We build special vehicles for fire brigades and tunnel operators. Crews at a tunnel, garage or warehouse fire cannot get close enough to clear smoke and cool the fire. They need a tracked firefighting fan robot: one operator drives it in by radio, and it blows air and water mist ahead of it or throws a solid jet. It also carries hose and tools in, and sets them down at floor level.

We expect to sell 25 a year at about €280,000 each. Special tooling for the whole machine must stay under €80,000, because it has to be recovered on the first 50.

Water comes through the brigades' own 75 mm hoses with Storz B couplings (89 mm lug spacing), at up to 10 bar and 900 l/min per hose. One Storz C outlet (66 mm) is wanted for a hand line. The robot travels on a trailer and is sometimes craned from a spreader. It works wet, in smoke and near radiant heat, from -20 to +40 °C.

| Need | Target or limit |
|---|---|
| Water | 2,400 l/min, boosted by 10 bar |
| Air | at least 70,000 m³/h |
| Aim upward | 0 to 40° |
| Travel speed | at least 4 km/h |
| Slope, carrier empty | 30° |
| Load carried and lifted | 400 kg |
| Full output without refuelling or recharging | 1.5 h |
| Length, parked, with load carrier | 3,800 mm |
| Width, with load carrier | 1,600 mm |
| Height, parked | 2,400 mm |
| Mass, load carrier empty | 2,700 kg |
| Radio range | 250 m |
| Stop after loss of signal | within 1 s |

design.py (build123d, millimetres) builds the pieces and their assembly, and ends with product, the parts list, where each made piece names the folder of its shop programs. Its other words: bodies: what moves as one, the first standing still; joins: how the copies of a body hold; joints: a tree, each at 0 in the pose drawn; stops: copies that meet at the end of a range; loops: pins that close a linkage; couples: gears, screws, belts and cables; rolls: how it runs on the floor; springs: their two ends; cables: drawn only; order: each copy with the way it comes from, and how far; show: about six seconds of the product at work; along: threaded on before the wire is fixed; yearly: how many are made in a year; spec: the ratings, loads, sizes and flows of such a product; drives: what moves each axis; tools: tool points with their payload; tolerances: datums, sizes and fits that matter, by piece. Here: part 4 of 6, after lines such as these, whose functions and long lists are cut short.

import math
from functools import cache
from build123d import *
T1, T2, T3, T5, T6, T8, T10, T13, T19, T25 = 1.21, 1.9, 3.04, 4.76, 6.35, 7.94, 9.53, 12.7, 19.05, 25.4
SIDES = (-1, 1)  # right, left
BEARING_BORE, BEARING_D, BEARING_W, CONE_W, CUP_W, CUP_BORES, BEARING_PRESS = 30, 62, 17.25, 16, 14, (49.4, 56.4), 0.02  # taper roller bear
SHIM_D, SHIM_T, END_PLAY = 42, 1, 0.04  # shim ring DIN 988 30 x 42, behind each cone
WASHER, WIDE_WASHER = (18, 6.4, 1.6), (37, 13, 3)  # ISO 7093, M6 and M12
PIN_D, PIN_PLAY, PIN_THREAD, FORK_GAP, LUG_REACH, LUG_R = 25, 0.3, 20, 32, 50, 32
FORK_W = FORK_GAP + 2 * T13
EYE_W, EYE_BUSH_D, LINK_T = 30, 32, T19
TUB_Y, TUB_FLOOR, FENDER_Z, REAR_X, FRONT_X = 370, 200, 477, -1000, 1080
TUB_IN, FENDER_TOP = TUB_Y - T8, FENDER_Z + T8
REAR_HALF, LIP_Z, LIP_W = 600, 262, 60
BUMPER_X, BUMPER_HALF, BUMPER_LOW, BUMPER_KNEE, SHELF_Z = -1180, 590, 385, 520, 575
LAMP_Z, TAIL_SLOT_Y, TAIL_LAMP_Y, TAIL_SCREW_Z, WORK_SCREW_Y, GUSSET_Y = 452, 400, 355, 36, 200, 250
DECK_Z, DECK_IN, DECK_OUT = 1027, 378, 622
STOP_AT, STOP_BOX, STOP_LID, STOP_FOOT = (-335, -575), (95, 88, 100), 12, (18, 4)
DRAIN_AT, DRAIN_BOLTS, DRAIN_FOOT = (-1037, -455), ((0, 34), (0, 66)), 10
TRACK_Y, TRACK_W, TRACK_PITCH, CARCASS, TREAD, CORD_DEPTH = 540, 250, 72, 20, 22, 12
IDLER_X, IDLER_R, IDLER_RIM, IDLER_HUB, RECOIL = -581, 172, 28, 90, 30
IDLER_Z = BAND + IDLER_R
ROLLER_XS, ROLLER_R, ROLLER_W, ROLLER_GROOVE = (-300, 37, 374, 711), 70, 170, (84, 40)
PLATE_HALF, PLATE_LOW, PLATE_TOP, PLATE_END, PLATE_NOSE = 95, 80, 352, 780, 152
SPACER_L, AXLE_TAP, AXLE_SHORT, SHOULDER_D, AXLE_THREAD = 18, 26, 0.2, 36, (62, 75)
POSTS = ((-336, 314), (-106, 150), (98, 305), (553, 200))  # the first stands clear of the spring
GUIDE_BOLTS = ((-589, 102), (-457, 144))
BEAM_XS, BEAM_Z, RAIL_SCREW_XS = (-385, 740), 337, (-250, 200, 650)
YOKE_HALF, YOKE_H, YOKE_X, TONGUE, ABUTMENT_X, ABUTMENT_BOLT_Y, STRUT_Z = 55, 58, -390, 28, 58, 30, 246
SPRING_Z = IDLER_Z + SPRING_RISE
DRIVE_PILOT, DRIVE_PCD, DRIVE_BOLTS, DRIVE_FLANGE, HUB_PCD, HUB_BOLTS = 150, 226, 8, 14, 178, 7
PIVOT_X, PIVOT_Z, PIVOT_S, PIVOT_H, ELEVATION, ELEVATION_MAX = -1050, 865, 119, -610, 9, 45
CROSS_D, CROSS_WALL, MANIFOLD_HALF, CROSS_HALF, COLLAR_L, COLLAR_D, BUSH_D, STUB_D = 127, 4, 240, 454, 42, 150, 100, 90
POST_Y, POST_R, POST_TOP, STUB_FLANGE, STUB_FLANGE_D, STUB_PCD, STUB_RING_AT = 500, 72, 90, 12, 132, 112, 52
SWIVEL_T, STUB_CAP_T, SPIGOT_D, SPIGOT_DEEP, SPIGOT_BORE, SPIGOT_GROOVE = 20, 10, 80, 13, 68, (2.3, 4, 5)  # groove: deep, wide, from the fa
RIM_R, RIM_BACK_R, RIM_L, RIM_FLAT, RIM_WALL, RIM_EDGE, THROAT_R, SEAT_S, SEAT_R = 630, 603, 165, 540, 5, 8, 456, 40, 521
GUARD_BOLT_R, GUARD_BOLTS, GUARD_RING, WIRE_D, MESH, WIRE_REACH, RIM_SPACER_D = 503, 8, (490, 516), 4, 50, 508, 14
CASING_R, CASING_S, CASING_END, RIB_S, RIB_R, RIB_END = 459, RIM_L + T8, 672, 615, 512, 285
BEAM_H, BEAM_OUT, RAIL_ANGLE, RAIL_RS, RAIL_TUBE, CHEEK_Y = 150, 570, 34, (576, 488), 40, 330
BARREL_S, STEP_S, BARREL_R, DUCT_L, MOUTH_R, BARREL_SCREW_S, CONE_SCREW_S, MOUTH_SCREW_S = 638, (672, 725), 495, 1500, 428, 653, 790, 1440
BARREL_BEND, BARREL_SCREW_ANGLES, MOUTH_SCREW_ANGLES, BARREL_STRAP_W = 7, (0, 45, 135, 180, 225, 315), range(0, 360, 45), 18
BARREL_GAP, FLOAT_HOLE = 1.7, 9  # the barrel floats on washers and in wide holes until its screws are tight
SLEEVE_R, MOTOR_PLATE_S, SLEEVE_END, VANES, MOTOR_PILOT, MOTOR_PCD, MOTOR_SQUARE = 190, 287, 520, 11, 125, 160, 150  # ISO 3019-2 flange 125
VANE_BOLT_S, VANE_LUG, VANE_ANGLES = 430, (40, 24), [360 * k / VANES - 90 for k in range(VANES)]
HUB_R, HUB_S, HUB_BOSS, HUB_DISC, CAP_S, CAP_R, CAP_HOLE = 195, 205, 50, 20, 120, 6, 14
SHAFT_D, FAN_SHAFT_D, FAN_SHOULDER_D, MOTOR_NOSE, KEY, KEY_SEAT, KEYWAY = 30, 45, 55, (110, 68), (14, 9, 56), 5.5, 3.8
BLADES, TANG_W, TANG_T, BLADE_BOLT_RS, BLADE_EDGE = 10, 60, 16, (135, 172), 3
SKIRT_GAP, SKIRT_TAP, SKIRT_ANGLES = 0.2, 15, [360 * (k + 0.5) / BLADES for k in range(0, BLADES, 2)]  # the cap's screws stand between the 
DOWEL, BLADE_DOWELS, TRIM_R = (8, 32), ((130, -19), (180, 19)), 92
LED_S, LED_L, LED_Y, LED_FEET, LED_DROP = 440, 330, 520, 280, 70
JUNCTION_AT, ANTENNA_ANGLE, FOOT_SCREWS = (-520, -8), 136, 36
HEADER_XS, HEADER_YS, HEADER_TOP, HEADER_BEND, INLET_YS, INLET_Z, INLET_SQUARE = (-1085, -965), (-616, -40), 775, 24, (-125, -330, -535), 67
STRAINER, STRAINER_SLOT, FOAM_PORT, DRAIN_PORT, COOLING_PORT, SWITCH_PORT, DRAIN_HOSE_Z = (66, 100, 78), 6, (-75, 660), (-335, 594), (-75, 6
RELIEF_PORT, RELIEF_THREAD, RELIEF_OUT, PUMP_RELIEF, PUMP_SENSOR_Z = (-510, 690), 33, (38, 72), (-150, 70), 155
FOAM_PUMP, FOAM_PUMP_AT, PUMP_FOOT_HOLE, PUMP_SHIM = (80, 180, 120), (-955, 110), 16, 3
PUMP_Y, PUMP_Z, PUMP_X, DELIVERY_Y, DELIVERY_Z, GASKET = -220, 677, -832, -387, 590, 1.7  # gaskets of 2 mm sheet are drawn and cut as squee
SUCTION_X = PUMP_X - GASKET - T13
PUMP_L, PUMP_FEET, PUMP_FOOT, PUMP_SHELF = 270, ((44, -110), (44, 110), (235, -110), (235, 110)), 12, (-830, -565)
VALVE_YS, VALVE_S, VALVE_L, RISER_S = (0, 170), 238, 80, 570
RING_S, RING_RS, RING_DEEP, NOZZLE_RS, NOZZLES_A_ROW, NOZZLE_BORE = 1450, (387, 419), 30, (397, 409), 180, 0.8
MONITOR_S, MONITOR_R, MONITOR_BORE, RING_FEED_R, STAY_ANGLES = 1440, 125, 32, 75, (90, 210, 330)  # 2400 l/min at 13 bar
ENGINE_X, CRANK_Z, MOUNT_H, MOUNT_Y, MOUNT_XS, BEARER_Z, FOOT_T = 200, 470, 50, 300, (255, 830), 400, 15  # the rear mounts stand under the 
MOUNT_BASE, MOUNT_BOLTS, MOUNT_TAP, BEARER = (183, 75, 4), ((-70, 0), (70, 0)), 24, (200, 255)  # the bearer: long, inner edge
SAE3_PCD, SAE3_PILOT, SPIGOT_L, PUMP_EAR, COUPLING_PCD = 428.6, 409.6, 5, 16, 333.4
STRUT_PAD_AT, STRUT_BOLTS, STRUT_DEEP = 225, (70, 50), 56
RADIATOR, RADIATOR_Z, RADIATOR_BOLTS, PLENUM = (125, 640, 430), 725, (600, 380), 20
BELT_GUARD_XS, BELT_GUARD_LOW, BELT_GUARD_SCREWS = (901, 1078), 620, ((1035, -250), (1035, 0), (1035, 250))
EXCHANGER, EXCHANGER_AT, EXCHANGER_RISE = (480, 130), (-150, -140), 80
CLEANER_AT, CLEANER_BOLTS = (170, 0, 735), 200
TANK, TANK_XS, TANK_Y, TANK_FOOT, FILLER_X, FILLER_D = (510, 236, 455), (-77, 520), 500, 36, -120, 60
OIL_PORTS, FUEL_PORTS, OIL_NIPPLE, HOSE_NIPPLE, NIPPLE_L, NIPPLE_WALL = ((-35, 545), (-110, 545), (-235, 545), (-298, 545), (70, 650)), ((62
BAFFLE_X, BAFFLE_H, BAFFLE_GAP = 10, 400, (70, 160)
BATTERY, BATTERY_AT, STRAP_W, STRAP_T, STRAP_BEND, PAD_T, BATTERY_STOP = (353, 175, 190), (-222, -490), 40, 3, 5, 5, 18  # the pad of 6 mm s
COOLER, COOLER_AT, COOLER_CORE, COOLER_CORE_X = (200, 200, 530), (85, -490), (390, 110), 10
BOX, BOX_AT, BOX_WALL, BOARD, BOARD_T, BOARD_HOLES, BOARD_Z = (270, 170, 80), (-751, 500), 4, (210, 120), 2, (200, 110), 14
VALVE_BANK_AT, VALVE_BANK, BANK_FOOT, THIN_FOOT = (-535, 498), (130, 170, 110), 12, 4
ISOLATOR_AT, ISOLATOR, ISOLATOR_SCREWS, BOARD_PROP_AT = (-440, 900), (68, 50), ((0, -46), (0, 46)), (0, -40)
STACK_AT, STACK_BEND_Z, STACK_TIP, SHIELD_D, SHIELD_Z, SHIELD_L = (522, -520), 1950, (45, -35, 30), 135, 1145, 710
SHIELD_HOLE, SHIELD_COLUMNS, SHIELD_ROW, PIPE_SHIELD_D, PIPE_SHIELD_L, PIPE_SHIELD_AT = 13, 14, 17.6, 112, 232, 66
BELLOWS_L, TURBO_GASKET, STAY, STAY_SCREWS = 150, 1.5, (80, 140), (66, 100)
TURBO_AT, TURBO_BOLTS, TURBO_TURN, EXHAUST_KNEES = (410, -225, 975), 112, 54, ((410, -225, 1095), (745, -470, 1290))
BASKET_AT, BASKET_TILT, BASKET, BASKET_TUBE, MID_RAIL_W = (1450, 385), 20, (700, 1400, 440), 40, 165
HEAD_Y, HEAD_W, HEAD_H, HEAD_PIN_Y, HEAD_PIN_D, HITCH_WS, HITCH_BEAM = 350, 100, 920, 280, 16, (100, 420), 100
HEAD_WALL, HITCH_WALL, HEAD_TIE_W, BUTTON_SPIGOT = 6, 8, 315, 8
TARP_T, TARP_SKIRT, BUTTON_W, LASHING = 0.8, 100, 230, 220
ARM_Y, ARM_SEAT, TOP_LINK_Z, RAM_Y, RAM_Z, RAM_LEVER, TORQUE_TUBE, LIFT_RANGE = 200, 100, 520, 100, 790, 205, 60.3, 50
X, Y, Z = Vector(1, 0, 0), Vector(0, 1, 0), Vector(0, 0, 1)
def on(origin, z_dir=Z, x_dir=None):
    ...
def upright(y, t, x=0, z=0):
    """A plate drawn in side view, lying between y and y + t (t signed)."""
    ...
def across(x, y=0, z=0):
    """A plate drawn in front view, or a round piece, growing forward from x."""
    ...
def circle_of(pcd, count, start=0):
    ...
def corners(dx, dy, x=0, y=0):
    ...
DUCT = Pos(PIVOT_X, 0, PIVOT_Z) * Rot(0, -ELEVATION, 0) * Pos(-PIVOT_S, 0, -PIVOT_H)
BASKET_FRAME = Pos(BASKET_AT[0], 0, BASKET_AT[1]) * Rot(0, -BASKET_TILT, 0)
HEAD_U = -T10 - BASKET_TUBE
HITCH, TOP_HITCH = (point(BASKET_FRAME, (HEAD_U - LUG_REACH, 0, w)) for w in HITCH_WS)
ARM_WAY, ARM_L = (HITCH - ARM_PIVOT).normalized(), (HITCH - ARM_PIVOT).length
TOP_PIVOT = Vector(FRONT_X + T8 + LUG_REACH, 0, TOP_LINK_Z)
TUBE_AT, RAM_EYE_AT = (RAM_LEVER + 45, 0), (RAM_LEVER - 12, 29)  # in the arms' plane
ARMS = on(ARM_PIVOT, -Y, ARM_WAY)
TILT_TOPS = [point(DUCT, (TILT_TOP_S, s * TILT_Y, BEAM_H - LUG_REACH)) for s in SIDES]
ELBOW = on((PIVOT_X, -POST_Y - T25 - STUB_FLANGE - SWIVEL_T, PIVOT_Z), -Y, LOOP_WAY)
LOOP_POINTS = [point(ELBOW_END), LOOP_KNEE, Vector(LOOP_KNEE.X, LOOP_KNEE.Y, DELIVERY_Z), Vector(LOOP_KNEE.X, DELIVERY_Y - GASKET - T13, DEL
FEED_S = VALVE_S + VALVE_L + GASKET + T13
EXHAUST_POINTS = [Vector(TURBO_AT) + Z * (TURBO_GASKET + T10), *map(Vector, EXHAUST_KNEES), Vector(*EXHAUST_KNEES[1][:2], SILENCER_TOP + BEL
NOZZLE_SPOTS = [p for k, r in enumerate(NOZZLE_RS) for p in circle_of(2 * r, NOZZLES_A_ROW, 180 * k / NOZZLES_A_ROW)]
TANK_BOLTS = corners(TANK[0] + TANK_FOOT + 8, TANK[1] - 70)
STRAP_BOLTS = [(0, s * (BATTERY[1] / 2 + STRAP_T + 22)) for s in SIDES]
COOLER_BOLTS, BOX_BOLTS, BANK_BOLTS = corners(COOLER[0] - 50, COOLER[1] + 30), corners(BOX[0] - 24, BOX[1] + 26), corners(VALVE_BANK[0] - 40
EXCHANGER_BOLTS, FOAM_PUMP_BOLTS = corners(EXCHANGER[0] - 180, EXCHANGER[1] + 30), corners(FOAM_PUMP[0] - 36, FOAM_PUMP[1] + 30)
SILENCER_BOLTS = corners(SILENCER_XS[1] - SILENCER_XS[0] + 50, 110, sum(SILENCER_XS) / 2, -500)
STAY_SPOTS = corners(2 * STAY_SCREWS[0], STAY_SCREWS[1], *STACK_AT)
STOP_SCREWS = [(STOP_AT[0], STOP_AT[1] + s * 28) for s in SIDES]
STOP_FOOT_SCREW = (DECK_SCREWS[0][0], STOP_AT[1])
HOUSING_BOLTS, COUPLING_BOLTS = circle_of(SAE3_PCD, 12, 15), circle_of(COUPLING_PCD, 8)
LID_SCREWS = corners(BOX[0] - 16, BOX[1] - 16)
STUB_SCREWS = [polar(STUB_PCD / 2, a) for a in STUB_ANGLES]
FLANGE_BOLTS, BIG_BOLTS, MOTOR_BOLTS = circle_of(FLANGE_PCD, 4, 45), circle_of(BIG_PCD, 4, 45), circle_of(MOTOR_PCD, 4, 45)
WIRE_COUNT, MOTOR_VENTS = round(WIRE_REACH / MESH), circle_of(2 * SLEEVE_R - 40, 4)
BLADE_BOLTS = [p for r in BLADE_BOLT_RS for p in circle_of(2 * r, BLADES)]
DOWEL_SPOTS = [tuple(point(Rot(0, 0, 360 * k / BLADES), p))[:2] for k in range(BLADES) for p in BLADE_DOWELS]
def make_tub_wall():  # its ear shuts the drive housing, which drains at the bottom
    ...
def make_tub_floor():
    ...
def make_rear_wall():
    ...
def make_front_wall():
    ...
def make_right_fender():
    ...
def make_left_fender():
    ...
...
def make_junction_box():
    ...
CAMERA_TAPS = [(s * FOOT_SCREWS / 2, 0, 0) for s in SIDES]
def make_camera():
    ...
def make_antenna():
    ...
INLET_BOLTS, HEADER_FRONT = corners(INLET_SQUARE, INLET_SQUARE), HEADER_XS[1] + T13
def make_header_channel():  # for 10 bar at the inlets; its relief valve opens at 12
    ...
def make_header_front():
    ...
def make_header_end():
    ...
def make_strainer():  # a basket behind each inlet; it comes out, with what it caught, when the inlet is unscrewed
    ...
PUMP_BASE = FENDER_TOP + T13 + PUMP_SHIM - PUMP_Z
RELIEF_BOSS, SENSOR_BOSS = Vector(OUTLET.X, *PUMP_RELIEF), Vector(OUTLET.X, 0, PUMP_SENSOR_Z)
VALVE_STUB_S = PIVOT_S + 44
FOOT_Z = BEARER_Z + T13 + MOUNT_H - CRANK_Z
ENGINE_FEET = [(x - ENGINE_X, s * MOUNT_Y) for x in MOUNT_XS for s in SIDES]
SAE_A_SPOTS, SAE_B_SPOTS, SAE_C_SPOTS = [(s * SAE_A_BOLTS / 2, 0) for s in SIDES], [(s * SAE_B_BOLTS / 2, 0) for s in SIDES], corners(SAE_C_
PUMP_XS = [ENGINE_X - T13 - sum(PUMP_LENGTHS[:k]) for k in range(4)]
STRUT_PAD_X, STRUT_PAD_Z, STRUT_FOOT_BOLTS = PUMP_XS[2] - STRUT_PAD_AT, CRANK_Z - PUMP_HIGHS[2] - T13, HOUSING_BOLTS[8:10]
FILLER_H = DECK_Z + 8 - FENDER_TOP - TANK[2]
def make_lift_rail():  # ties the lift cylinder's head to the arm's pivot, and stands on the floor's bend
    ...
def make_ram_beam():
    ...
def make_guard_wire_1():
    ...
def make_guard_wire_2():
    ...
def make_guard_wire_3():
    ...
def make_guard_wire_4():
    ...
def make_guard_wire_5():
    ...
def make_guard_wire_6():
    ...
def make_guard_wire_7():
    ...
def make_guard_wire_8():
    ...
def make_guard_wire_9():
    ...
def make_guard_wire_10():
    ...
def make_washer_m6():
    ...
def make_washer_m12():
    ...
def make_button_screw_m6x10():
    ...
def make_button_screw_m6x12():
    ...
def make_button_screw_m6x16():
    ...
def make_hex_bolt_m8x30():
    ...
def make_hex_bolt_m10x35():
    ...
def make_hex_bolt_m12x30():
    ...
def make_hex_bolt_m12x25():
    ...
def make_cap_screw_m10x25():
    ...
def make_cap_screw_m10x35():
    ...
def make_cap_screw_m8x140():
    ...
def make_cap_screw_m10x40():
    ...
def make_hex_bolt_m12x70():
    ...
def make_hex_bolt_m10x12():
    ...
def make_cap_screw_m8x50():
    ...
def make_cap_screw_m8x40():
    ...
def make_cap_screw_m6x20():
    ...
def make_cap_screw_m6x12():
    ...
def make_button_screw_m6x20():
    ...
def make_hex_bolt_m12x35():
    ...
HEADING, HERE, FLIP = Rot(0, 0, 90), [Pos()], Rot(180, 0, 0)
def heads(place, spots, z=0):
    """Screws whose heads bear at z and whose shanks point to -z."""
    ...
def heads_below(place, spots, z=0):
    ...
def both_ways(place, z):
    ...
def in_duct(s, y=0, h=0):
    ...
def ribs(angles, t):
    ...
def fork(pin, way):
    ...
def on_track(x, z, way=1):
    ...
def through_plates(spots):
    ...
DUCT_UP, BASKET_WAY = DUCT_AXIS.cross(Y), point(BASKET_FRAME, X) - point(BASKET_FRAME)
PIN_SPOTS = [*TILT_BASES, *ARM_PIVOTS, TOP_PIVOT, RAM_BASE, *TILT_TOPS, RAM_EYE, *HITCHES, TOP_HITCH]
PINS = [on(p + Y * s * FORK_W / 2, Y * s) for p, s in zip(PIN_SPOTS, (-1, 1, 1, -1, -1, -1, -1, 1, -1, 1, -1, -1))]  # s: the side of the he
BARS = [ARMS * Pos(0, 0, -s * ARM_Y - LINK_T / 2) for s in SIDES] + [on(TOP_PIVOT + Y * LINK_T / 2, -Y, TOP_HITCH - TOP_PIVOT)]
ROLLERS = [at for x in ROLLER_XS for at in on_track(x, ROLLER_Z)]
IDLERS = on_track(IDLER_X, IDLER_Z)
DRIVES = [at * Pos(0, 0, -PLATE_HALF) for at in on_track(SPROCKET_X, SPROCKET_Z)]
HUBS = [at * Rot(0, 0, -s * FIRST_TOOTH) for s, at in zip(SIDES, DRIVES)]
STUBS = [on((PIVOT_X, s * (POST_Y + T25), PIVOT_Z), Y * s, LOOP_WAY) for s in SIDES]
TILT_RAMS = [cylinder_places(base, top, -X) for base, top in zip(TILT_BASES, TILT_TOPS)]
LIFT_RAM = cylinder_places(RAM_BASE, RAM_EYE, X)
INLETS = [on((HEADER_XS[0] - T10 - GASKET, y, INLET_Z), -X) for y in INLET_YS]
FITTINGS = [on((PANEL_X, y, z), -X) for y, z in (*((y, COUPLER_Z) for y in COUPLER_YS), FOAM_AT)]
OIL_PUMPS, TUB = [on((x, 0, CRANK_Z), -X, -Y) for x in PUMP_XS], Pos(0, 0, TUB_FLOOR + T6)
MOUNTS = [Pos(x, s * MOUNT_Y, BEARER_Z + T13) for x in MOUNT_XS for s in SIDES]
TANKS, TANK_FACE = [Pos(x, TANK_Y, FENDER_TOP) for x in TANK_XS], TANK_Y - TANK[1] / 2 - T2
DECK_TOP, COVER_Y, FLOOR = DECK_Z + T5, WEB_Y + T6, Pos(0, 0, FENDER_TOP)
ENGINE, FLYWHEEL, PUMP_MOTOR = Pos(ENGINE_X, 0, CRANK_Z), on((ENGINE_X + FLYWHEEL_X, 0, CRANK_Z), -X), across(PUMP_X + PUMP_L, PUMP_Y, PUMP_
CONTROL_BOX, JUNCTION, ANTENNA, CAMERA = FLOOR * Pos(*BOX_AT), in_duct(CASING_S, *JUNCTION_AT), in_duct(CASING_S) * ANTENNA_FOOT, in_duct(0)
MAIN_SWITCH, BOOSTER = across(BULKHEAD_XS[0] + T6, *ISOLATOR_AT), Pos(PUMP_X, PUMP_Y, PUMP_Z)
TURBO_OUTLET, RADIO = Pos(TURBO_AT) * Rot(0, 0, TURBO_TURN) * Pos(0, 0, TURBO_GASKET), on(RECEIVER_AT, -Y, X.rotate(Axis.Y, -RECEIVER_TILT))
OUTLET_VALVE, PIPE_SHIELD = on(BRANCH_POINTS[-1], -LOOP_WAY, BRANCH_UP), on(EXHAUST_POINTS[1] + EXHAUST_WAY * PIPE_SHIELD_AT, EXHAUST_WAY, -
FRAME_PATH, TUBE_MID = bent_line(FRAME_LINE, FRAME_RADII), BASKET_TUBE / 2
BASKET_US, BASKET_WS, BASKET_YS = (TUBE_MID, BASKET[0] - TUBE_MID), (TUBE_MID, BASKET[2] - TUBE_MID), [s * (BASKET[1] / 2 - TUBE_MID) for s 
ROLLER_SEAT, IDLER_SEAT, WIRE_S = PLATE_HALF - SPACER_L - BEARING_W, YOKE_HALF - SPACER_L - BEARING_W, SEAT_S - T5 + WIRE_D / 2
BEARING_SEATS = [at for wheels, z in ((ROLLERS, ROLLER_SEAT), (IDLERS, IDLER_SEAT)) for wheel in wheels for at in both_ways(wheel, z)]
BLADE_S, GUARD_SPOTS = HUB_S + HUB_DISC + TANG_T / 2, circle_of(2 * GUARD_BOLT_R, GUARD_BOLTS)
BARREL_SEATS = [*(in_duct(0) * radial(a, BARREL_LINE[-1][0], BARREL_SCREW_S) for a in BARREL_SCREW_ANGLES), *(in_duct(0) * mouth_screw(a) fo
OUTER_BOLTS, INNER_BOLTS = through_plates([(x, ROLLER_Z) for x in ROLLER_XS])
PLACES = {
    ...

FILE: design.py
    "Inner track plate": [upright(s * (TRACK_Y - PLATE_HALF), -s * T10) for s in SIDES], "Outer track plate": [upright(s * (TRACK_Y + PLATE_HALF), s * T10) for s in SIDES],
    "Track beam": [Pos(0, s * TRACK_Y, BEAM_Z) for s in SIDES], "Slide rail": [Pos(0, s * TRACK_Y, BEAM_Z + T8) for s in SIDES],
    "Rail screw": [Pos(x, s * TRACK_Y, BEAM_Z) * FLIP for x in RAIL_SCREW_XS for s in SIDES], "Abutment": [across(ABUTMENT_X, s * TRACK_Y) for s in SIDES],
    "Abutment strut": [Pos(0, PLATE_HALF - TRACK_Y, STRUT_Z + T8) * FLIP, Pos(0, TRACK_Y - PLATE_HALF, STRUT_Z)],
    "Plate post": [at for x, z in POSTS for at in on_track(x, z)], "Roller axle": ROLLERS, "Roller": ROLLERS,
    "Bearing inner ring": BEARING_SEATS, "Bearing outer ring": [at * Pos(0, 0, -END_PLAY / 2) for at in BEARING_SEATS],
    "Bearing shim": [at * Pos(0, 0, BEARING_W - CONE_W - SHIM_T) for at in BEARING_SEATS], "Axle spacer": [at * Pos(0, 0, BEARING_W) for at in BEARING_SEATS],
    "Wheel seal": [at * FLIP for wheels, z in ((ROLLERS, ROLLER_W / 2), (IDLERS, IDLER_HUB / 2)) for wheel in wheels for at in both_ways(wheel, z)],
    "Idler": IDLERS, "Idler axle": IDLERS, "Idler sleeve": [at * Pos(0, 0, SPACER_L + CONE_W + SHIM_T - YOKE_HALF) for at in IDLERS], "Axle nut": [at for wheel in IDLERS for at in both_ways(wheel, YOKE_HALF + T10)],
    "Yoke arm": [upright(s * TRACK_Y + k * YOKE_HALF, k * T10, IDLER_X, IDLER_Z) for s in SIDES for k in SIDES], "Yoke plate": [across(YOKE_X, s * TRACK_Y, IDLER_Z) for s in SIDES],
    "Idler guide": [upright(s * (TRACK_Y + k * PLATE_HALF), -s * k * T19) for k in SIDES for s in SIDES],
    "Recoil spring": [across(YOKE_X + T19, s * TRACK_Y, SPRING_Z) for s in SIDES], "Grease cylinder": [across(ABUTMENT_X, s * TRACK_Y, SPRING_Z) for s in SIDES],
    "Spring rod": [across(YOKE_X + T19, s * TRACK_Y, SPRING_Z) for s in SIDES], "Yoke bolt": [across(YOKE_X, s * TRACK_Y, SPRING_Z) * FLIP for s in SIDES],
    "Adjuster bolt": [across(ABUTMENT_X + T19, s * TRACK_Y + k * ABUTMENT_BOLT_Y, SPRING_Z) for s in SIDES for k in SIDES],
    "Outer axle bolt": OUTER_BOLTS + through_plates(POSTS)[0], "Inner axle bolt": INNER_BOLTS, "Guide bolt": [at for row in through_plates(GUIDE_BOLTS) for at in row],
    "Travel drive case": DRIVES, "Travel drive hub": HUBS, "Sprocket": [at * Pos(0, 0, SPROCKET_SEAT) for at in HUBS],
    "Drive bolt": [at for drive in DRIVES for at in heads(drive, circle_of(DRIVE_PCD, DRIVE_BOLTS), DRIVE_FLANGE)],
    "Sprocket bolt": [at for hub in HUBS for at in heads(hub, circle_of(HUB_PCD, HUB_BOLTS), SPROCKET_SEAT + T19)],

    "Intake rim": [in_duct(0)], "Rim spacer": heads(in_duct(0), GUARD_SPOTS, SEAT_S), "Guard ring": [in_duct(SEAT_S - T5)], "Guard screw": heads_below(in_duct(0), GUARD_SPOTS, SEAT_S - T5),
    **{f"Guard wire {k}": [*(DUCT * on((WIRE_S, 0, s * (k - 0.5) * MESH), Y) for s in SIDES), *(DUCT * Pos(WIRE_S - WIRE_D, s * (k - 0.5) * MESH, 0) for s in SIDES)] for k in range(1, WIRE_COUNT + 1)},
    "Rear flange": [in_duct(RIM_L)], "Fan casing": [in_duct(CASING_S)], "Front rib": [in_duct(RIB_S + T10) * Rot(0, 180, 0), in_duct(RIB_S)],
    "Lift beam": [DUCT * Pos(0, 0, BEAM_H + T10) * FLIP, DUCT * Pos(0, 0, BEAM_H)],
    "Cradle rail": [in_duct(CASING_S) * Rot(0, 0, a) * Pos(RAIL_RS[0], 0) * Rot(0, -RAIL_SLOPE, 0) for a in (180 + RAIL_ANGLE, -RAIL_ANGLE)],
    "Cradle cheek": [DUCT * upright(s * CHEEK_Y, s * T10) for s in SIDES], "Tilt lug": [at for p in TILT_TOPS for at in fork(p, -DUCT_UP)],
    "Motor plate": [in_duct(MOTOR_PLATE_S)], "Motor sleeve": [in_duct(MOTOR_S)], "Guide vane": ribs(VANE_ANGLES, T5),
    "Vane lug": [in_duct(0) * radial(a, VANE_LUG_R, VANE_BOLT_S) for a in VANE_ANGLES], "Vane bolt": [in_duct(0) * radial(a, CASING_R, VANE_BOLT_S) for a in VANE_ANGLES],
    "Barrel": [in_duct(0)], "Barrel lug": [in_duct(0) * mouth_screw(a) * Pos(0, 0, -T3 - BARREL_GAP - T8) for a in MOUTH_SCREW_ANGLES],
    "Barrel strap": [in_duct(0) * Rot(0, 0, a) for a in BARREL_SCREW_ANGLES], "Cone screw": [in_duct(0) * on_cone(a, CONE_SCREW_S) for a in BARREL_SCREW_ANGLES],
    "Barrel shim": [at * Pos(0, 0, -T3 - BARREL_GAP) for at in BARREL_SEATS], "Barrel washer": BARREL_SEATS,
    "Barrel screw": [at * Pos(0, 0, WASHER[2]) for at in BARREL_SEATS[:6]], "Mouth screw": [at * Pos(0, 0, WASHER[2]) for at in BARREL_SEATS[6:]],
    "Fan motor case": [in_duct(MOTOR_S)], "Fan motor shaft": [in_duct(MOTOR_S)], "Parallel key": [in_duct(0) * radial(0, FAN_SHAFT_D / 2 - KEY_SEAT, KEY_S)],
    "Motor bolt": [at for motor in (in_duct(MOTOR_S), PUMP_MOTOR) for at in heads(motor, MOTOR_BOLTS, 14)],
    "Fan hub": [in_duct(HUB_S)], "Fan blade": [in_duct(BLADE_S) * Rot(0, 0, 360 * k / BLADES) for k in range(BLADES)], "Clamp ring": [in_duct(BLADE_S + TANG_T / 2)],
    "Blade bolt": heads(in_duct(BLADE_S), BLADE_BOLTS, TANG_T / 2 + T8), "Hub cap": [in_duct(CAP_S)], "Hub spacer": [in_duct(CAP_S + T2)],
    "Hub cap screw": [in_duct(0) * radial(a, SKIRT_R, SKIRT_SCREW_S) for a in SKIRT_ANGLES],
    "Blade dowel": heads(in_duct(BLADE_S), DOWEL_SPOTS, TANG_T / 2 - DOWEL[1]), "Hub washer": [in_duct(CAP_S) * FLIP], "Hub bolt": [in_duct(CAP_S - WIDE_WASHER[2]) * FLIP],
    "Water manifold": [DUCT * on((PIVOT_S, 0, PIVOT_H), Y)], "Cross tube": [DUCT * on((PIVOT_S, s * MANIFOLD_HALF, PIVOT_H), Y * s) for s in SIDES],
    "Pivot collar": [DUCT * on((PIVOT_S, s * CROSS_HALF, PIVOT_H), Y * s) for s in SIDES],
    "Pivot bush": [DUCT * on((PIVOT_S, s * (CROSS_HALF + COLLAR_L), PIVOT_H), Y * s) for s in SIDES],
    "Stub axle": STUBS, "Swivel ring": [at * Pos(0, 0, 4.7 - STUB_RING_AT) for at in STUBS],
    "Swivel flange": [STUBS[0] * Pos(0, 0, STUB_FLANGE)], "Stub cap": [STUBS[1] * Pos(0, 0, STUB_FLANGE)], "Spigot ring": [at * Pos(0, 0, STUB_FLANGE - SPIGOT_GROOVE[2] - SPIGOT_GROOVE[1] / 2) for at in STUBS],
    "Swivel screw": heads(STUBS[0], STUB_SCREWS, STUB_FLANGE + SWIVEL_T), "Stub cap screw": heads(STUBS[1], STUB_SCREWS, STUB_FLANGE + STUB_CAP_T),
    "Tilt cylinder barrel": [ram[0] for ram in TILT_RAMS], "Tilt cylinder rod": [ram[1] for ram in TILT_RAMS],
    "Clevis pin": PINS, "Pin nut": [at * Pos(0, 0, -FORK_W) * FLIP for at in PINS],
    "LED bar": [DUCT * Pos(LED_S, s * LED_Y, BEAM_H) for s in SIDES], "LED screw": heads(DUCT, corners(LED_FEET, 2 * LED_Y, LED_S), BEAM_H + T10),
    "Camera": [CAMERA], "Camera screw": heads_below(CAMERA, [p[:2] for p in CAMERA_TAPS], -T3 - 0.06),
    "Junction box": [JUNCTION], "Antenna": [ANTENNA], "Foot screw": heads(JUNCTION, [(0, 60 + s * FOOT_SCREWS / 2) for s in SIDES], 6) + heads(ANTENNA, [(0, s * FOOT_SCREWS / 2) for s in SIDES], 6),

    "Header channel": HERE, "Header front": [across(HEADER_XS[1])], "Header end": [upright(y, s * T8) for s, y in zip(SIDES, HEADER_YS)], "Strainer": [at * Pos(0, 0, -GASKET) for at in INLETS],
    "Inlet pad": [at * Pos(0, 0, -GASKET - T10) for at in INLETS], "Inlet gasket": [at * Pos(0, 0, -GASKET) for at in INLETS], "Pressure switch": [across(HEADER_FRONT, *SWITCH_PORT)],
    "Hose inlet": INLETS, "Inlet bolt": [at for inlet in INLETS for at in heads(inlet, INLET_BOLTS, 10)],
    "Suction pipe": [across(HEADER_FRONT, PUMP_Y, PUMP_Z)], "Suction flange": [across(SUCTION_X, PUMP_Y, PUMP_Z)], "Suction gasket": [across(PUMP_X - GASKET, PUMP_Y, PUMP_Z)],
    "Suction bolt": heads_below(across(SUCTION_X, PUMP_Y, PUMP_Z), BIG_BOLTS),
    "Water pump casing": [BOOSTER], "Water pump impeller": [across(PUMP_X, PUMP_Y, PUMP_Z)],
    "Pump shim": heads(BOOSTER, PUMP_FEET, PUMP_BASE - PUMP_SHIM), "Pump washer": heads(BOOSTER, PUMP_FEET, PUMP_BASE + PUMP_FOOT), "Pump foot bolt": heads(BOOSTER, PUMP_FEET, PUMP_BASE + PUMP_FOOT + WIDE_WASHER[2]),
    "Inlet relief valve": [on((HEADER_FRONT, *RELIEF_PORT), X, -Z)], "Delivery relief valve": [BOOSTER * on(RELIEF_BOSS, -Y, -X)], "Pressure sensor": [BOOSTER * Pos(SENSOR_BOSS)],
    "Foam pump": [Pos(*FOAM_PUMP_AT, SHELF_Z)], "Foam pump bolt": heads(Pos(*FOAM_PUMP_AT, SHELF_Z), FOAM_PUMP_BOLTS, THIN_FOOT),
    "Pump motor case": [PUMP_MOTOR], "Pump motor shaft": [PUMP_MOTOR],
    "Delivery flange": [on(LOOP_POINTS[-1], Y)], "Loop pipe": HERE, "Swivel elbow": [ELBOW], "Branch pipe": HERE,
    "Outlet valve body": [OUTLET_VALVE], "Outlet valve wheel": [OUTLET_VALVE * across(72, 0, 36)],
    "Valve stub": [in_duct(VALVE_STUB_S, y, PIVOT_H) for y in VALVE_YS], "Selector valve": [in_duct(VALVE_S, y, PIVOT_H) for y in VALVE_YS],
    "Valve flange": [*(in_duct(VALVE_S - GASKET - T13, y, PIVOT_H) for y in VALVE_YS), in_duct(FEED_S - T13, VALVE_YS[0], PIVOT_H)], "Ring feed flange": [in_duct(FEED_S - T13, VALVE_YS[1], PIVOT_H)],
    "Flange gasket": [*(in_duct(s, y, PIVOT_H) for s in (VALVE_S - GASKET, VALVE_S + VALVE_L) for y in VALVE_YS), on(LOOP_POINTS[-1] + Y * T13, Y)],
    "Flange bolt": [*(at for y in VALVE_YS for at in heads_below(in_duct(VALVE_S, y, PIVOT_H), FLANGE_BOLTS, -GASKET - T13)),
                    *(at for y in VALVE_YS for at in heads(in_duct(FEED_S, y, PIVOT_H), FLANGE_BOLTS)), *heads_below(on(LOOP_POINTS[-1], Y), FLANGE_BOLTS)],
    "Monitor pipe": [DUCT], "Ring feed pipe": [DUCT], "Monitor nozzle": [in_duct(MONITOR_S)], "Ring stay": ribs(STAY_ANGLES, T5),
    "Ring back": [in_duct(RING_S)], "Ring inner band": [in_duct(RING_S + T5)], "Ring outer band": [in_duct(RING_S + T5)], "Ring face": [in_duct(RING_S + T5 + RING_DEEP)],
    "Mist nozzle": heads(in_duct(RING_S), NOZZLE_SPOTS, T5 + RING_DEEP + T6),
    "Long coupler": FITTINGS[:1], "Short coupler": FITTINGS[1:2], "Foam inlet": FITTINGS[2:], "Bulkhead nut": [at * Pos(0, 0, -T3) * FLIP for at in FITTINGS],
    "Drain valve": [Pos(*DRAIN_AT, LIP_Z)], "Drain bolt": heads_below(Pos(*DRAIN_AT, LIP_Z), DRAIN_BOLTS, -DRAIN_FOOT),

    "Diesel engine": [ENGINE], "Engine mount": MOUNTS, "Mount bolt": heads(ENGINE, ENGINE_FEET, FOOT_Z + FOOT_T), "Mount base bolt": [at for mount in MOUNTS for at in heads(mount, MOUNT_BOLTS, MOUNT_BASE[2])],
    "Flywheel coupling": [FLYWHEEL], "Coupling bolt": heads(FLYWHEEL, COUPLING_BOLTS, 10),
    "Pump plate": [across(PUMP_XS[0], 0, CRANK_Z)], "Housing bolt": heads(OIL_PUMPS[0], [p for p in HOUSING_BOLTS if p not in STRUT_FOOT_BOLTS]),
    "Piston pump": OIL_PUMPS[:1], "Fan piston pump": OIL_PUMPS[1:2], "Travel pump": OIL_PUMPS[2:3], "Gear pump": OIL_PUMPS[3:],
    "Pump bolt": [at for pump, spots in zip(OIL_PUMPS, (SAE_C_SPOTS, SAE_C_SPOTS, SAE_B_SPOTS)) for at in heads(pump, spots, PUMP_EAR)], "Gear pump bolt": heads(OIL_PUMPS[3], SAE_A_SPOTS, PUMP_EAR),
    "Pump strut": [upright(-T13 / 2, T13)], "Strut foot": OIL_PUMPS[:1], "Strut pad": [Pos(STRUT_PAD_X, 0, STRUT_PAD_Z)],
    "Strut foot bolt": heads(OIL_PUMPS[0], STRUT_FOOT_BOLTS, T13), "Strut pad bolt": heads_below(Pos(STRUT_PAD_X, 0, STRUT_PAD_Z), corners(*STRUT_BOLTS)),
    "Heat exchanger": [TUB * Pos(*EXCHANGER_AT)], "Exchanger bolt": heads(TUB * Pos(*EXCHANGER_AT), EXCHANGER_BOLTS, THIN_FOOT),

    "Radiator": [on((FRONT_X, 0, RADIATOR_Z), -X)], "Radiator bolt": heads(across(FRONT_X, 0, RADIATOR_Z), corners(*RADIATOR_BOLTS), T8),
    "Belt guard": [Rot(0, 0, 90)], "Belt guard screw": heads(Pos(), BELT_GUARD_SCREWS, RADIATOR_Z + RADIATOR[2] / 2 + T2),
    "Air cleaner": [Pos(CLEANER_AT)], "Cleaner bolt": heads(Pos(CLEANER_AT), [(s * CLEANER_BOLTS / 2, 0) for s in SIDES], 5),
    "Tank shell": TANKS, "Tank floor": [at * Pos(0, 0, 6) for at in TANKS], "Tank side": [at * upright(TANK[1] / 2, T2) for at in TANKS], "Tank baffle": [across(BAFFLE_X, TANK_Y, FENDER_TOP + 6 + T2)],
    "Oil tank side": [TANKS[0] * upright(-TANK[1] / 2, -T2)], "Fuel tank side": [TANKS[1] * upright(-TANK[1] / 2, -T2)], "Oil nipple": [on((x, TANK_FACE, z), -Y) for x, z in OIL_PORTS],
    "Hose nipple": [*(on((x, TANK_FACE, z), -Y) for x, z in FUEL_PORTS), *(across(HEADER_FRONT, *port) for port in (FOAM_PORT, DRAIN_PORT, COOLING_PORT))],
    "Filler neck": [at * Pos(FILLER_X, 0, TANK[2]) for at in TANKS], "Filler cap": [at * Pos(FILLER_X, 0, TANK[2] + FILLER_H) for at in TANKS],
    "Tank bolt": [at for tank in TANKS for at in heads(tank, TANK_BOLTS, T2)],
    "Battery": [FLOOR * Pos(*BATTERY_AT)], "Battery stop": [FLOOR * Pos(*BATTERY_AT) * Pos(s * (BATTERY[0] + BATTERY_STOP + 0.5) / 2, 0) for s in SIDES],
    "Battery pad": [FLOOR * Pos(*BATTERY_AT, BATTERY[2])], "Battery strap": [FLOOR * Pos(*BATTERY_AT) * Rot(0, 0, 90)], "Oil cooler": [FLOOR * Pos(*COOLER_AT)], "Valve bank": [FLOOR * Pos(*VALVE_BANK_AT)],
    "Fender bolt": heads(FLOOR * Pos(*BATTERY_AT), STRAP_BOLTS, STRAP_T) + heads(FLOOR * Pos(*COOLER_AT), COOLER_BOLTS, THIN_FOOT) + heads(CONTROL_BOX, BOX_BOLTS, BOX_WALL) + heads(FLOOR, SILENCER_BOLTS, THIN_FOOT),
    "Valve bank bolt": heads(FLOOR * Pos(*VALVE_BANK_AT), BANK_BOLTS, BANK_FOOT),
    "Control box": [CONTROL_BOX], "Control box lid": [CONTROL_BOX * Pos(0, 0, BOX[2])], "Lid screw": heads(CONTROL_BOX, LID_SCREWS, BOX[2] + BOX_WALL),
    "Control board": [CONTROL_BOX * Pos(0, 0, BOARD_Z)], "Board screw": heads(CONTROL_BOX, corners(*BOARD_HOLES), BOARD_Z + BOARD_T),
    "Board prop": [CONTROL_BOX * Pos(*BOARD_PROP_AT, BOX_WALL)],
    "Isolator body": [MAIN_SWITCH], "Isolator knob": [MAIN_SWITCH * Pos(0, 0, ISOLATOR[1])], "Isolator screw": heads(MAIN_SWITCH, ISOLATOR_SCREWS, 6),
    "Radio receiver": [RADIO], "Receiver screw": heads_below(RADIO, [(s * 65, 0) for s in SIDES], -T10),
    "Stop station": [Pos(*STOP_AT, DECK_TOP)], "Stop mushroom": [Pos(*STOP_AT, DECK_TOP + STOP_BOX[2] + 14)], "Stop screw": heads_below(Pos(), STOP_SCREWS, DECK_Z),
    "Stop foot screw": [Pos(*STOP_FOOT_SCREW, DECK_TOP + STOP_FOOT[1])],
    "Tail lamp": [on((BUMPER_X + T6, s * TAIL_LAMP_Y, LAMP_Z), -X) for s in SIDES], "Work lamp": [on((BUMPER_X + T6, 0, LAMP_Z), -X)],
    "Lamp screw": heads_below(across(BUMPER_X, 0, LAMP_Z), corners(2 * TAIL_LAMP_Y, 2 * TAIL_SCREW_Z) + [(s * WORK_SCREW_Y, 0) for s in SIDES]),
    "Silencer": HERE, "Exhaust stack": HERE, "Exhaust pipe": HERE, "Turbo flange": [TURBO_OUTLET], "Turbo bolt": heads(TURBO_OUTLET, [(s * TURBO_BOLTS / 2, 0) for s in SIDES], T10),
    "Turbo gasket": [TURBO_OUTLET * Pos(0, 0, -TURBO_GASKET)], "Exhaust bellows": [Pos(EXHAUST_POINTS[-1] - Z * BELLOWS_L)],
    "Stack stay": [Pos(*STACK_AT, DECK_TOP) * Rot(0, 0, a) for a in (0, 180)], "Stay washer": heads(Pos(), STAY_SPOTS, DECK_TOP + T5), "Stay screw": heads(Pos(), STAY_SPOTS, DECK_TOP + T5 + WASHER[2]),
    "Stack shield": [Pos(*STACK_AT, SHIELD_Z) * Rot(0, 0, 60)], "Stack shield ring": [Pos(*STACK_AT, SHIELD_Z + z) for z in (-T2, SHIELD_L)],
    "Pipe shield": [PIPE_SHIELD], "Pipe shield ring": [PIPE_SHIELD * Pos(0, 0, z) for z in (-T2, PIPE_SHIELD_L)],

    "Lift arm": BARS[:2], "Top link": BARS[2:],
    "Eye bush": [at for bar, length in zip(BARS, (ARM_L, ARM_L, (TOP_HITCH - TOP_PIVOT).length)) for x in (0, length) for at in both_ways(bar * Pos(x, 0, LINK_T / 2), LINK_T / 2)],
    "Torque tube": [ARMS * Pos(*TUBE_AT, LINK_T / 2 - ARM_Y)], "Lift lever": [ARMS * Pos(0, 0, z - RAM_Y) for z in (FORK_GAP / 2, -FORK_W / 2)],
    "Lift cylinder barrel": LIFT_RAM[:1], "Lift cylinder rod": LIFT_RAM[1:],
    "Basket long rail": [BASKET_FRAME * on((u, -BASKET[1] / 2, w), Y) for u in BASKET_US for w in BASKET_WS],
    "Basket mid rail": [BASKET_FRAME * on((TUBE_MID, BASKET_TUBE - BASKET[1] / 2, MID_RAIL_W), Y)],
    "Basket side rail": [BASKET_FRAME * across(BASKET_TUBE, y, w) for y in BASKET_YS for w in BASKET_WS],
    "Basket post": [BASKET_FRAME * Pos(u, y, BASKET_TUBE) for u in BASKET_US for y in BASKET_YS],
    "Basket tray": [BASKET_FRAME * Pos(BASKET[0] / 2, 0, 0) * Rot(0, 0, 90)], "Basket panel": [BASKET_FRAME * across(u) for u in (BASKET_TUBE, BASKET[0] - BASKET_TUBE - T2)],
    "Basket divider": [BASKET_FRAME * upright(y - T3 / 2, T3) for y in (-HEAD_Y, 0, HEAD_Y)],
    "Head pad": [BASKET_FRAME * across(-T10, s * HEAD_Y, w) for w in (TUBE_MID, MID_RAIL_W) for s in SIDES], "Head post": [BASKET_FRAME * Pos(HEAD_U + TUBE_MID, s * HEAD_Y, 0) for s in SIDES],
    "Head tie": [BASKET_FRAME * on((-T10, s * HEAD_Y, HEAD_TIE_W), X, Z) for s in SIDES],
    "Head bar": [BASKET_FRAME * on((HEAD_U + TUBE_MID, HEAD_W / 2 - HEAD_Y, HEAD_H - TUBE_MID), Y)], "Head pin": [BASKET_FRAME * Pos(HEAD_U + TUBE_MID, s * HEAD_PIN_Y, HEAD_H) for s in SIDES],
    "Hitch beam": [BASKET_FRAME * on((HEAD_U + TUBE_MID, HEAD_W / 2 - HEAD_Y, w), Y) for w in HITCH_WS], "Hitch lug": [at for p in PIN_SPOTS[9:] for at in fork(p, -BASKET_WAY)],
    "Basket button": [BASKET_FRAME * on((BASKET[0] / 2, s * (BASKET[1] / 2 - BASKET_TUBE), BUTTON_W), Y * s) for s in SIDES], "Basket cover": [BASKET_FRAME * Pos(BASKET[0] / 2, 0, BASKET[2])],
}
SCREWS = {  # those in metal are set with thread lock, the turbo's with anti-seize paste
    "Cover screw": "ISO7380 M6x10", "Deck screw": "ISO7380 M6x12", "Hood screw": "ISO7380 M6x12", "Panel screw": "ISO7380 M6x10", "Barrel screw": "ISO7380 M6x20", "Lamp screw": "ISO7380 M6x16",
    "Rail screw": "ISO4017 M8x30", "Adjuster bolt": "ISO4017 M10x35", "Outer axle bolt": "ISO4017 M12x30", "Inner axle bolt": "ISO4017 M12x30", "Guide bolt": "ISO4017 M12x25",
    "Drive bolt": "ISO4762 M10x25", "Sprocket bolt": "ISO4762 M10x35", "Guard screw": "ISO4762 M8x140", "Motor bolt": "ISO4017 M12x30", "Blade bolt": "ISO4762 M10x40", "Hub bolt": "ISO4017 M12x70",
    "Swivel screw": "ISO4762 M8x50", "Stub cap screw": "ISO4762 M8x40", "LED screw": "ISO4762 M6x20", "Foot screw": "ISO4762 M6x12", "Inlet bolt": "ISO4762 M8x20", "Suction bolt": "ISO4017 M12x30",
    "Pump foot bolt": "ISO4017 M12x30", "Flange bolt": "ISO4017 M10x30", "Drain bolt": "ISO4762 M6x16", "Mount bolt": "ISO4017 M16x35", "Coupling bolt": "ISO4017 M10x25", "Housing bolt": "ISO4017 M10x30",
    "Pump bolt": "ISO4762 M12x30", "Radiator bolt": "ISO4017 M10x25", "Cleaner bolt": "ISO4017 M8x20", "Tank bolt": "ISO4017 M8x10", "Fender bolt": "ISO4017 M8x12", "Valve bank bolt": "ISO4762 M8x20",
    "Lid screw": "ISO4762 M4x12", "Board screw": "ISO4762 M3x8", "Receiver screw": "ISO7380 M6x20", "Stop screw": "ISO7380 M6x12", "Turbo bolt": "ISO4017 M10x25",
    "Mouth screw": "ISO7380 M6x16", "Yoke bolt": "ISO4017 M12x35", "Isolator screw": "ISO4762 M6x12", "Vane bolt": "ISO4017 M10x12", "Strut foot bolt": "ISO4017 M10x40", "Strut pad bolt": "ISO4017 M12x30",
    "Exchanger bolt": "ISO4017 M8x12", "Belt guard screw": "ISO7380 M6x12", "Foam pump bolt": "ISO4017 M8x12", "Stay screw": "ISO7380 M6x16", "Strap screw": "ISO7380 M6x10", "Stop foot screw": "ISO7380 M6x16",
    "Mount base bolt": "ISO4017 M12x20", "Gear pump bolt": "ISO4762 M10x30", "Hub cap screw": "ISO7380 M6x16", "Camera screw": "ISO7380 M6x12", "Cone screw": "ISO7380 M6x12",
}

if __name__ == "__main__":
    assembly = Compound(children=[
        *[HEADING * at * make_tub_wall() for at in PLACES["Tub wall"]],  # Tub wall
        *[HEADING * at * make_tub_floor() for at in PLACES["Tub floor"]],  # Tub floor
        *[HEADING * at * make_rear_wall() for at in PLACES["Rear wall"]],  # Rear wall
        *[HEADING * at * make_front_wall() for at in PLACES["Front wall"]],  # Front wall
        *[HEADING * at * make_right_fender() for at in PLACES["Right fender"]],  # Right fender
        *[HEADING * at * make_left_fender() for at in PLACES["Left fender"]],  # Left fender
        *[HEADING * at * make_pump_shelf() for at in PLACES["Pump shelf"]],  # Pump shelf
        *[HEADING * at * make_shelf_leg() for at in PLACES["Shelf leg"]],  # Shelf leg
        *[HEADING * at * make_outrigger() for at in PLACES["Outrigger"]],  # Outrigger
        *[HEADING * at * make_drive_housing() for at in PLACES["Drive housing"]],  # Drive housing
        *[HEADING * at * make_engine_bearer() for at in PLACES["Engine bearer"]],  # Engine bearer
        *[HEADING * at * make_right_bulkhead() for at in PLACES["Right bulkhead"]],  # Right bulkhead
        *[HEADING * at * make_left_bulkhead() for at in PLACES["Left bulkhead"]],  # Left bulkhead
        *[HEADING * at * make_bulkhead_rib() for at in PLACES["Bulkhead rib"]],  # Bulkhead rib
        *[HEADING * at * make_deck_bracket() for at in PLACES["Deck bracket"]],  # Deck bracket
        *[HEADING * at * make_post_gusset() for at in PLACES["Post gusset"]],  # Post gusset
        *[HEADING * at * make_clevis_lug() for at in PLACES["Clevis lug"]],  # Clevis lug
        *[HEADING * at * make_lift_rail() for at in PLACES["Lift rail"]],  # Lift rail
        *[HEADING * at * make_ram_beam() for at in PLACES["Ram beam"]],  # Ram beam
        *[HEADING * at * make_grommet() for at in PLACES["Grommet"]],  # Grommet
        *[HEADING * at * make_hose_grommet() for at in PLACES["Hose grommet"]],  # Hose grommet
        *[HEADING * at * make_slot_grommet() for at in PLACES["Slot grommet"]],  # Slot grommet
        *[HEADING * at * make_bumper() for at in PLACES["Bumper"]],  # Bumper
        *[HEADING * at * make_bumper_gusset() for at in PLACES["Bumper gusset"]],  # Bumper gusset
        *[HEADING * at * make_bumper_end() for at in PLACES["Bumper end"]],  # Bumper end
        *[HEADING * at * make_right_post() for at in PLACES["Right post"]],  # Right post
        *[HEADING * at * make_left_post() for at in PLACES["Left post"]],  # Left post
        *[HEADING * at * make_valve_guard() for at in PLACES["Valve guard"]],  # Valve guard
        *[HEADING * at * make_side_frame() for at in PLACES["Side frame"]],  # Side frame
        *[HEADING * at * make_side_web() for at in PLACES["Side web"]],  # Side web
        *[HEADING * at * make_side_cover() for at in PLACES["Side cover"]],  # Side cover
        *[HEADING * at * make_button_screw_m6x10() for at in PLACES["Cover screw"]],  # Cover screw
        *[HEADING * at * make_lifting_eye() for at in PLACES["Lifting eye"]],  # Lifting eye
        *[HEADING * at * make_front_lifting_eye() for at in PLACES["Front lifting eye"]],  # Front lifting eye
        *[HEADING * at * make_receiver_bracket() for at in PLACES["Receiver bracket"]],  # Receiver bracket
        *[HEADING * at * make_right_deck() for at in PLACES["Right deck"]],  # Right deck
        *[HEADING * at * make_left_deck() for at in PLACES["Left deck"]],  # Left deck
        *[HEADING * at * make_button_screw_m6x12() for at in PLACES["Deck screw"]],  # Deck screw
        *[HEADING * at * make_cooler_hood() for at in PLACES["Cooler hood"]],  # Cooler hood
        *[HEADING * at * make_button_screw_m6x12() for at in PLACES["Hood screw"]],  # Hood screw
        *[HEADING * at * make_hood_nut() for at in PLACES["Hood nut"]],  # Hood nut
        *[HEADING * at * make_rear_panel() for at in PLACES["Rear panel"]],  # Rear panel
        *[HEADING * at * make_coupler_panel() for at in PLACES["Coupler panel"]],  # Coupler panel
        *[HEADING * at * make_panel_strap() for at in PLACES["Panel strap"]],  # Panel strap
        *[HEADING * at * make_button_screw_m6x10() for at in PLACES["Strap screw"]],  # Strap screw
        *[HEADING * at * make_button_screw_m6x10() for at in PLACES["Panel screw"]],  # Panel screw
        *[HEADING * at * make_reflector() for at in PLACES["Reflector"]],  # Reflector
        *[HEADING * at * make_small_reflector() for at in PLACES["Small reflector"]],  # Small reflector
        *[HEADING * at * make_rubber_track() for at in PLACES["Rubber track"]],  # Rubber track
        *[HEADING * at * make_inner_track_plate() for at in PLACES["Inner track plate"]],  # Inner track plate
        *[HEADING * at * make_outer_track_plate() for at in PLACES["Outer track plate"]],  # Outer track plate
        *[HEADING * at * make_track_beam() for at in PLACES["Track beam"]],  # Track beam
        *[HEADING * at * make_slide_rail() for at in PLACES["Slide rail"]],  # Slide rail
        *[HEADING * at * make_hex_bolt_m8x30() for at in PLACES["Rail screw"]],  # Rail screw
        *[HEADING * at * make_abutment() for at in PLACES["Abutment"]],  # Abutment
        *[HEADING * at * make_abutment_strut() for at in PLACES["Abutment strut"]],  # Abutment strut
        *[HEADING * at * make_plate_post() for at in PLACES["Plate post"]],  # Plate post
        *[HEADING * at * make_roller_axle() for at in PLACES["Roller axle"]],  # Roller axle
        *[HEADING * at * make_roller() for at in PLACES["Roller"]],  # Roller
        *[HEADING * at * make_bearing_inner_ring() for at in PLACES["Bearing inner ring"]],  # Bearing inner ring
        *[HEADING * at * make_bearing_outer_ring() for at in PLACES["Bearing outer ring"]],  # Bearing outer ring
        *[HEADING * at * make_bearing_shim() for at in PLACES["Bearing shim"]],  # Bearing shim
        *[HEADING * at * make_axle_spacer() for at in PLACES["Axle spacer"]],  # Axle spacer
        *[HEADING * at * make_wheel_seal() for at in PLACES["Wheel seal"]],  # Wheel seal
        *[HEADING * at * make_idler() for at in PLACES["Idler"]],  # Idler
        *[HEADING * at * make_idler_axle() for at in PLACES["Idler axle"]],  # Idler axle
        *[HEADING * at * make_axle_nut() for at in PLACES["Axle nut"]],  # Axle nut
        *[HEADING * at * make_idler_sleeve() for at in PLACES["Idler sleeve"]],  # Idler sleeve
        *[HEADING * at * make_yoke_arm() for at in PLACES["Yoke arm"]],  # Yoke arm
        *[HEADING * at * make_yoke_plate() for at in PLACES["Yoke plate"]],  # Yoke plate
        *[HEADING * at * make_idler_guide() for at in PLACES["Idler guide"]],  # Idler guide
        *[HEADING * at * make_recoil_spring() for at in PLACES["Recoil spring"]],  # Recoil spring
        *[HEADING * at * make_grease_cylinder() for at in PLACES["Grease cylinder"]],  # Grease cylinder
        *[HEADING * at * make_spring_rod() for at in PLACES["Spring rod"]],  # Spring rod
        *[HEADING * at * make_hex_bolt_m12x35() for at in PLACES["Yoke bolt"]],  # Yoke bolt
        *[HEADING * at * make_hex_bolt_m10x35() for at in PLACES["Adjuster bolt"]],  # Adjuster bolt
        *[HEADING * at * make_hex_bolt_m12x30() for at in PLACES["Outer axle bolt"]],  # Outer axle bolt
        *[HEADING * at * make_hex_bolt_m12x30() for at in PLACES["Inner axle bolt"]],  # Inner axle bolt
        *[HEADING * at * make_hex_bolt_m12x25() for at in PLACES["Guide bolt"]],  # Guide bolt
        *[HEADING * at * make_travel_drive_case() for at in PLACES["Travel drive case"]],  # Travel drive case
        *[HEADING * at * make_travel_drive_hub() for at in PLACES["Travel drive hub"]],  # Travel drive hub
        *[HEADING * at * make_sprocket() for at in PLACES["Sprocket"]],  # Sprocket
        *[HEADING * at * make_cap_screw_m10x25() for at in PLACES["Drive bolt"]],  # Drive bolt
        *[HEADING * at * make_cap_screw_m10x35() for at in PLACES["Sprocket bolt"]],  # Sprocket bolt
        *[HEADING * at * make_intake_rim() for at in PLACES["Intake rim"]],  # Intake rim
        *[HEADING * at * make_rim_spacer() for at in PLACES["Rim spacer"]],  # Rim spacer
        *[HEADING * at * make_guard_ring() for at in PLACES["Guard ring"]],  # Guard ring
        *[HEADING * at * make_cap_screw_m8x140() for at in PLACES["Guard screw"]],  # Guard screw
        *[HEADING * at * make_guard_wire_1() for at in PLACES["Guard wire 1"]],  # Guard wire 1
        *[HEADING * at * make_guard_wire_2() for at in PLACES["Guard wire 2"]],  # Guard wire 2
        *[HEADING * at * make_guard_wire_3() for at in PLACES["Guard wire 3"]],  # Guard wire 3
        *[HEADING * at * make_guard_wire_4() for at in PLACES["Guard wire 4"]],  # Guard wire 4
        *[HEADING * at * make_guard_wire_5() for at in PLACES["Guard wire 5"]],  # Guard wire 5
        *[HEADING * at * make_guard_wire_6() for at in PLACES["Guard wire 6"]],  # Guard wire 6
        *[HEADING * at * make_guard_wire_7() for at in PLACES["Guard wire 7"]],  # Guard wire 7
        *[HEADING * at * make_guard_wire_8() for at in PLACES["Guard wire 8"]],  # Guard wire 8
        *[HEADING * at * make_guard_wire_9() for at in PLACES["Guard wire 9"]],  # Guard wire 9
        *[HEADING * at * make_guard_wire_10() for at in PLACES["Guard wire 10"]],  # Guard wire 10
        *[HEADING * at * make_rear_flange() for at in PLACES["Rear flange"]],  # Rear flange
        *[HEADING * at * make_fan_casing() for at in PLACES["Fan casing"]],  # Fan casing
        *[HEADING * at * make_front_rib() for at in PLACES["Front rib"]],  # Front rib
        *[HEADING * at * make_lift_beam() for at in PLACES["Lift beam"]],  # Lift beam
        *[HEADING * at * make_cradle_rail() for at in PLACES["Cradle rail"]],  # Cradle rail
        *[HEADING * at * make_cradle_cheek() for at in PLACES["Cradle cheek"]],  # Cradle cheek
        *[HEADING * at * make_tilt_lug() for at in PLACES["Tilt lug"]],  # Tilt lug
        *[HEADING * at * make_motor_plate() for at in PLACES["Motor plate"]],  # Motor plate
        *[HEADING * at * make_motor_sleeve() for at in PLACES["Motor sleeve"]],  # Motor sleeve
        *[HEADING * at * make_guide_vane() for at in PLACES["Guide vane"]],  # Guide vane
        *[HEADING * at * make_vane_lug() for at in PLACES["Vane lug"]],  # Vane lug
        *[HEADING * at * make_hex_bolt_m10x12() for at in PLACES["Vane bolt"]],  # Vane bolt
        *[HEADING * at * make_barrel() for at in PLACES["Barrel"]],  # Barrel
        *[HEADING * at * make_barrel_lug() for at in PLACES["Barrel lug"]],  # Barrel lug
        *[HEADING * at * make_barrel_strap() for at in PLACES["Barrel strap"]],  # Barrel strap
        *[HEADING * at * make_button_screw_m6x12() for at in PLACES["Cone screw"]],  # Cone screw
        *[HEADING * at * make_washer_m6() for at in PLACES["Barrel shim"]],  # Barrel shim
        *[HEADING * at * make_washer_m6() for at in PLACES["Barrel washer"]],  # Barrel washer
        *[HEADING * at * make_button_screw_m6x20() for at in PLACES["Barrel screw"]],  # Barrel screw
        *[HEADING * at * make_button_screw_m6x16() for at in PLACES["Mouth screw"]],  # Mouth screw
        *[HEADING * at * make_fan_motor_case() for at in PLACES["Fan motor case"]],  # Fan motor case
        *[HEADING * at * make_fan_motor_shaft() for at in PLACES["Fan motor shaft"]],  # Fan motor shaft
        *[HEADING * at * make_parallel_key() for at in PLACES["Parallel key"]],  # Parallel key
        *[HEADING * at * make_hex_bolt_m12x30() for at in PLACES["Motor bolt"]],  # Motor bolt
        *[HEADING * at * make_fan_hub() for at in PLACES["Fan hub"]],  # Fan hub
        *[HEADING * at * make_fan_blade() for at in PLACES["Fan blade"]],  # Fan blade
        *[HEADING * at * make_clamp_ring() for at in PLACES["Clamp ring"]],  # Clamp ring
        *[HEADING * at * make_cap_screw_m10x40() for at in PLACES["Blade bolt"]],  # Blade bolt
        *[HEADING * at * make_hub_cap() for at in PLACES["Hub cap"]],  # Hub cap
        *[HEADING * at * make_button_screw_m6x16() for at in PLACES["Hub cap screw"]],  # Hub cap screw
        *[HEADING * at * make_hub_spacer() for at in PLACES["Hub spacer"]],  # Hub spacer
        *[HEADING * at * make_blade_dowel() for at in PLACES["Blade dowel"]],  # Blade dowel
        *[HEADING * at * make_washer_m12() for at in PLACES["Hub washer"]],  # Hub washer
        *[HEADING * at * make_hex_bolt_m12x70() for at in PLACES["Hub bolt"]],  # Hub bolt
        *[HEADING * at * make_water_manifold() for at in PLACES["Water manifold"]],  # Water manifold
        *[HEADING * at * make_cross_tube() for at in PLACES["Cross tube"]],  # Cross tube
        *[HEADING * at * make_pivot_collar() for at in PLACES["Pivot collar"]],  # Pivot collar
        *[HEADING * at * make_pivot_bush() for at in PLACES["Pivot bush"]],  # Pivot bush
        *[HEADING * at * make_stub_axle() for at in PLACES["Stub axle"]],  # Stub axle
        *[HEADING * at * make_swivel_ring() for at in PLACES["Swivel ring"]],  # Swivel ring
        *[HEADING * at * make_spigot_ring() for at in PLACES["Spigot ring"]],  # Spigot ring
        *[HEADING * at * make_swivel_flange() for at in PLACES["Swivel flange"]],  # Swivel flange
        *[HEADING * at * make_stub_cap() for at in PLACES["Stub cap"]],  # Stub cap
        *[HEADING * at * make_cap_screw_m8x50() for at in PLACES["Swivel screw"]],  # Swivel screw
        *[HEADING * at * make_cap_screw_m8x40() for at in PLACES["Stub cap screw"]],  # Stub cap screw
        *[HEADING * at * make_tilt_cylinder_barrel() for at in PLACES["Tilt cylinder barrel"]],  # Tilt cylinder barrel
        *[HEADING * at * make_tilt_cylinder_rod() for at in PLACES["Tilt cylinder rod"]],  # Tilt cylinder rod
        *[HEADING * at * make_clevis_pin() for at in PLACES["Clevis pin"]],  # Clevis pin
        *[HEADING * at * make_pin_nut() for at in PLACES["Pin nut"]],  # Pin nut
        *[HEADING * at * make_led_bar() for at in PLACES["LED bar"]],  # LED bar
        *[HEADING * at * make_cap_screw_m6x20() for at in PLACES["LED screw"]],  # LED screw
        *[HEADING * at * make_camera() for at in PLACES["Camera"]],  # Camera
        *[HEADING * at * make_button_screw_m6x12() for at in PLACES["Camera screw"]],  # Camera screw
        *[HEADING * at * make_junction_box() for at in PLACES["Junction box"]],  # Junction box
        *[HEADING * at * make_antenna() for at in PLACES["Antenna"]],  # Antenna
        *[HEADING * at * make_cap_screw_m6x12() for at in PLACES["Foot screw"]],  # Foot screw
        *[HEADING * at * make_header_channel() for at in PLACES["Header channel"]],  # Header channel
        *[HEADING * at * make_header_front() for at in PLACES["Header front"]],  # Header front
        *[HEADING * at * make_header_end() for at in PLACES["Header end"]],  # Header end
        *[HEADING * at * make_strainer() for at in PLACES["Strainer"]],  # Strainer
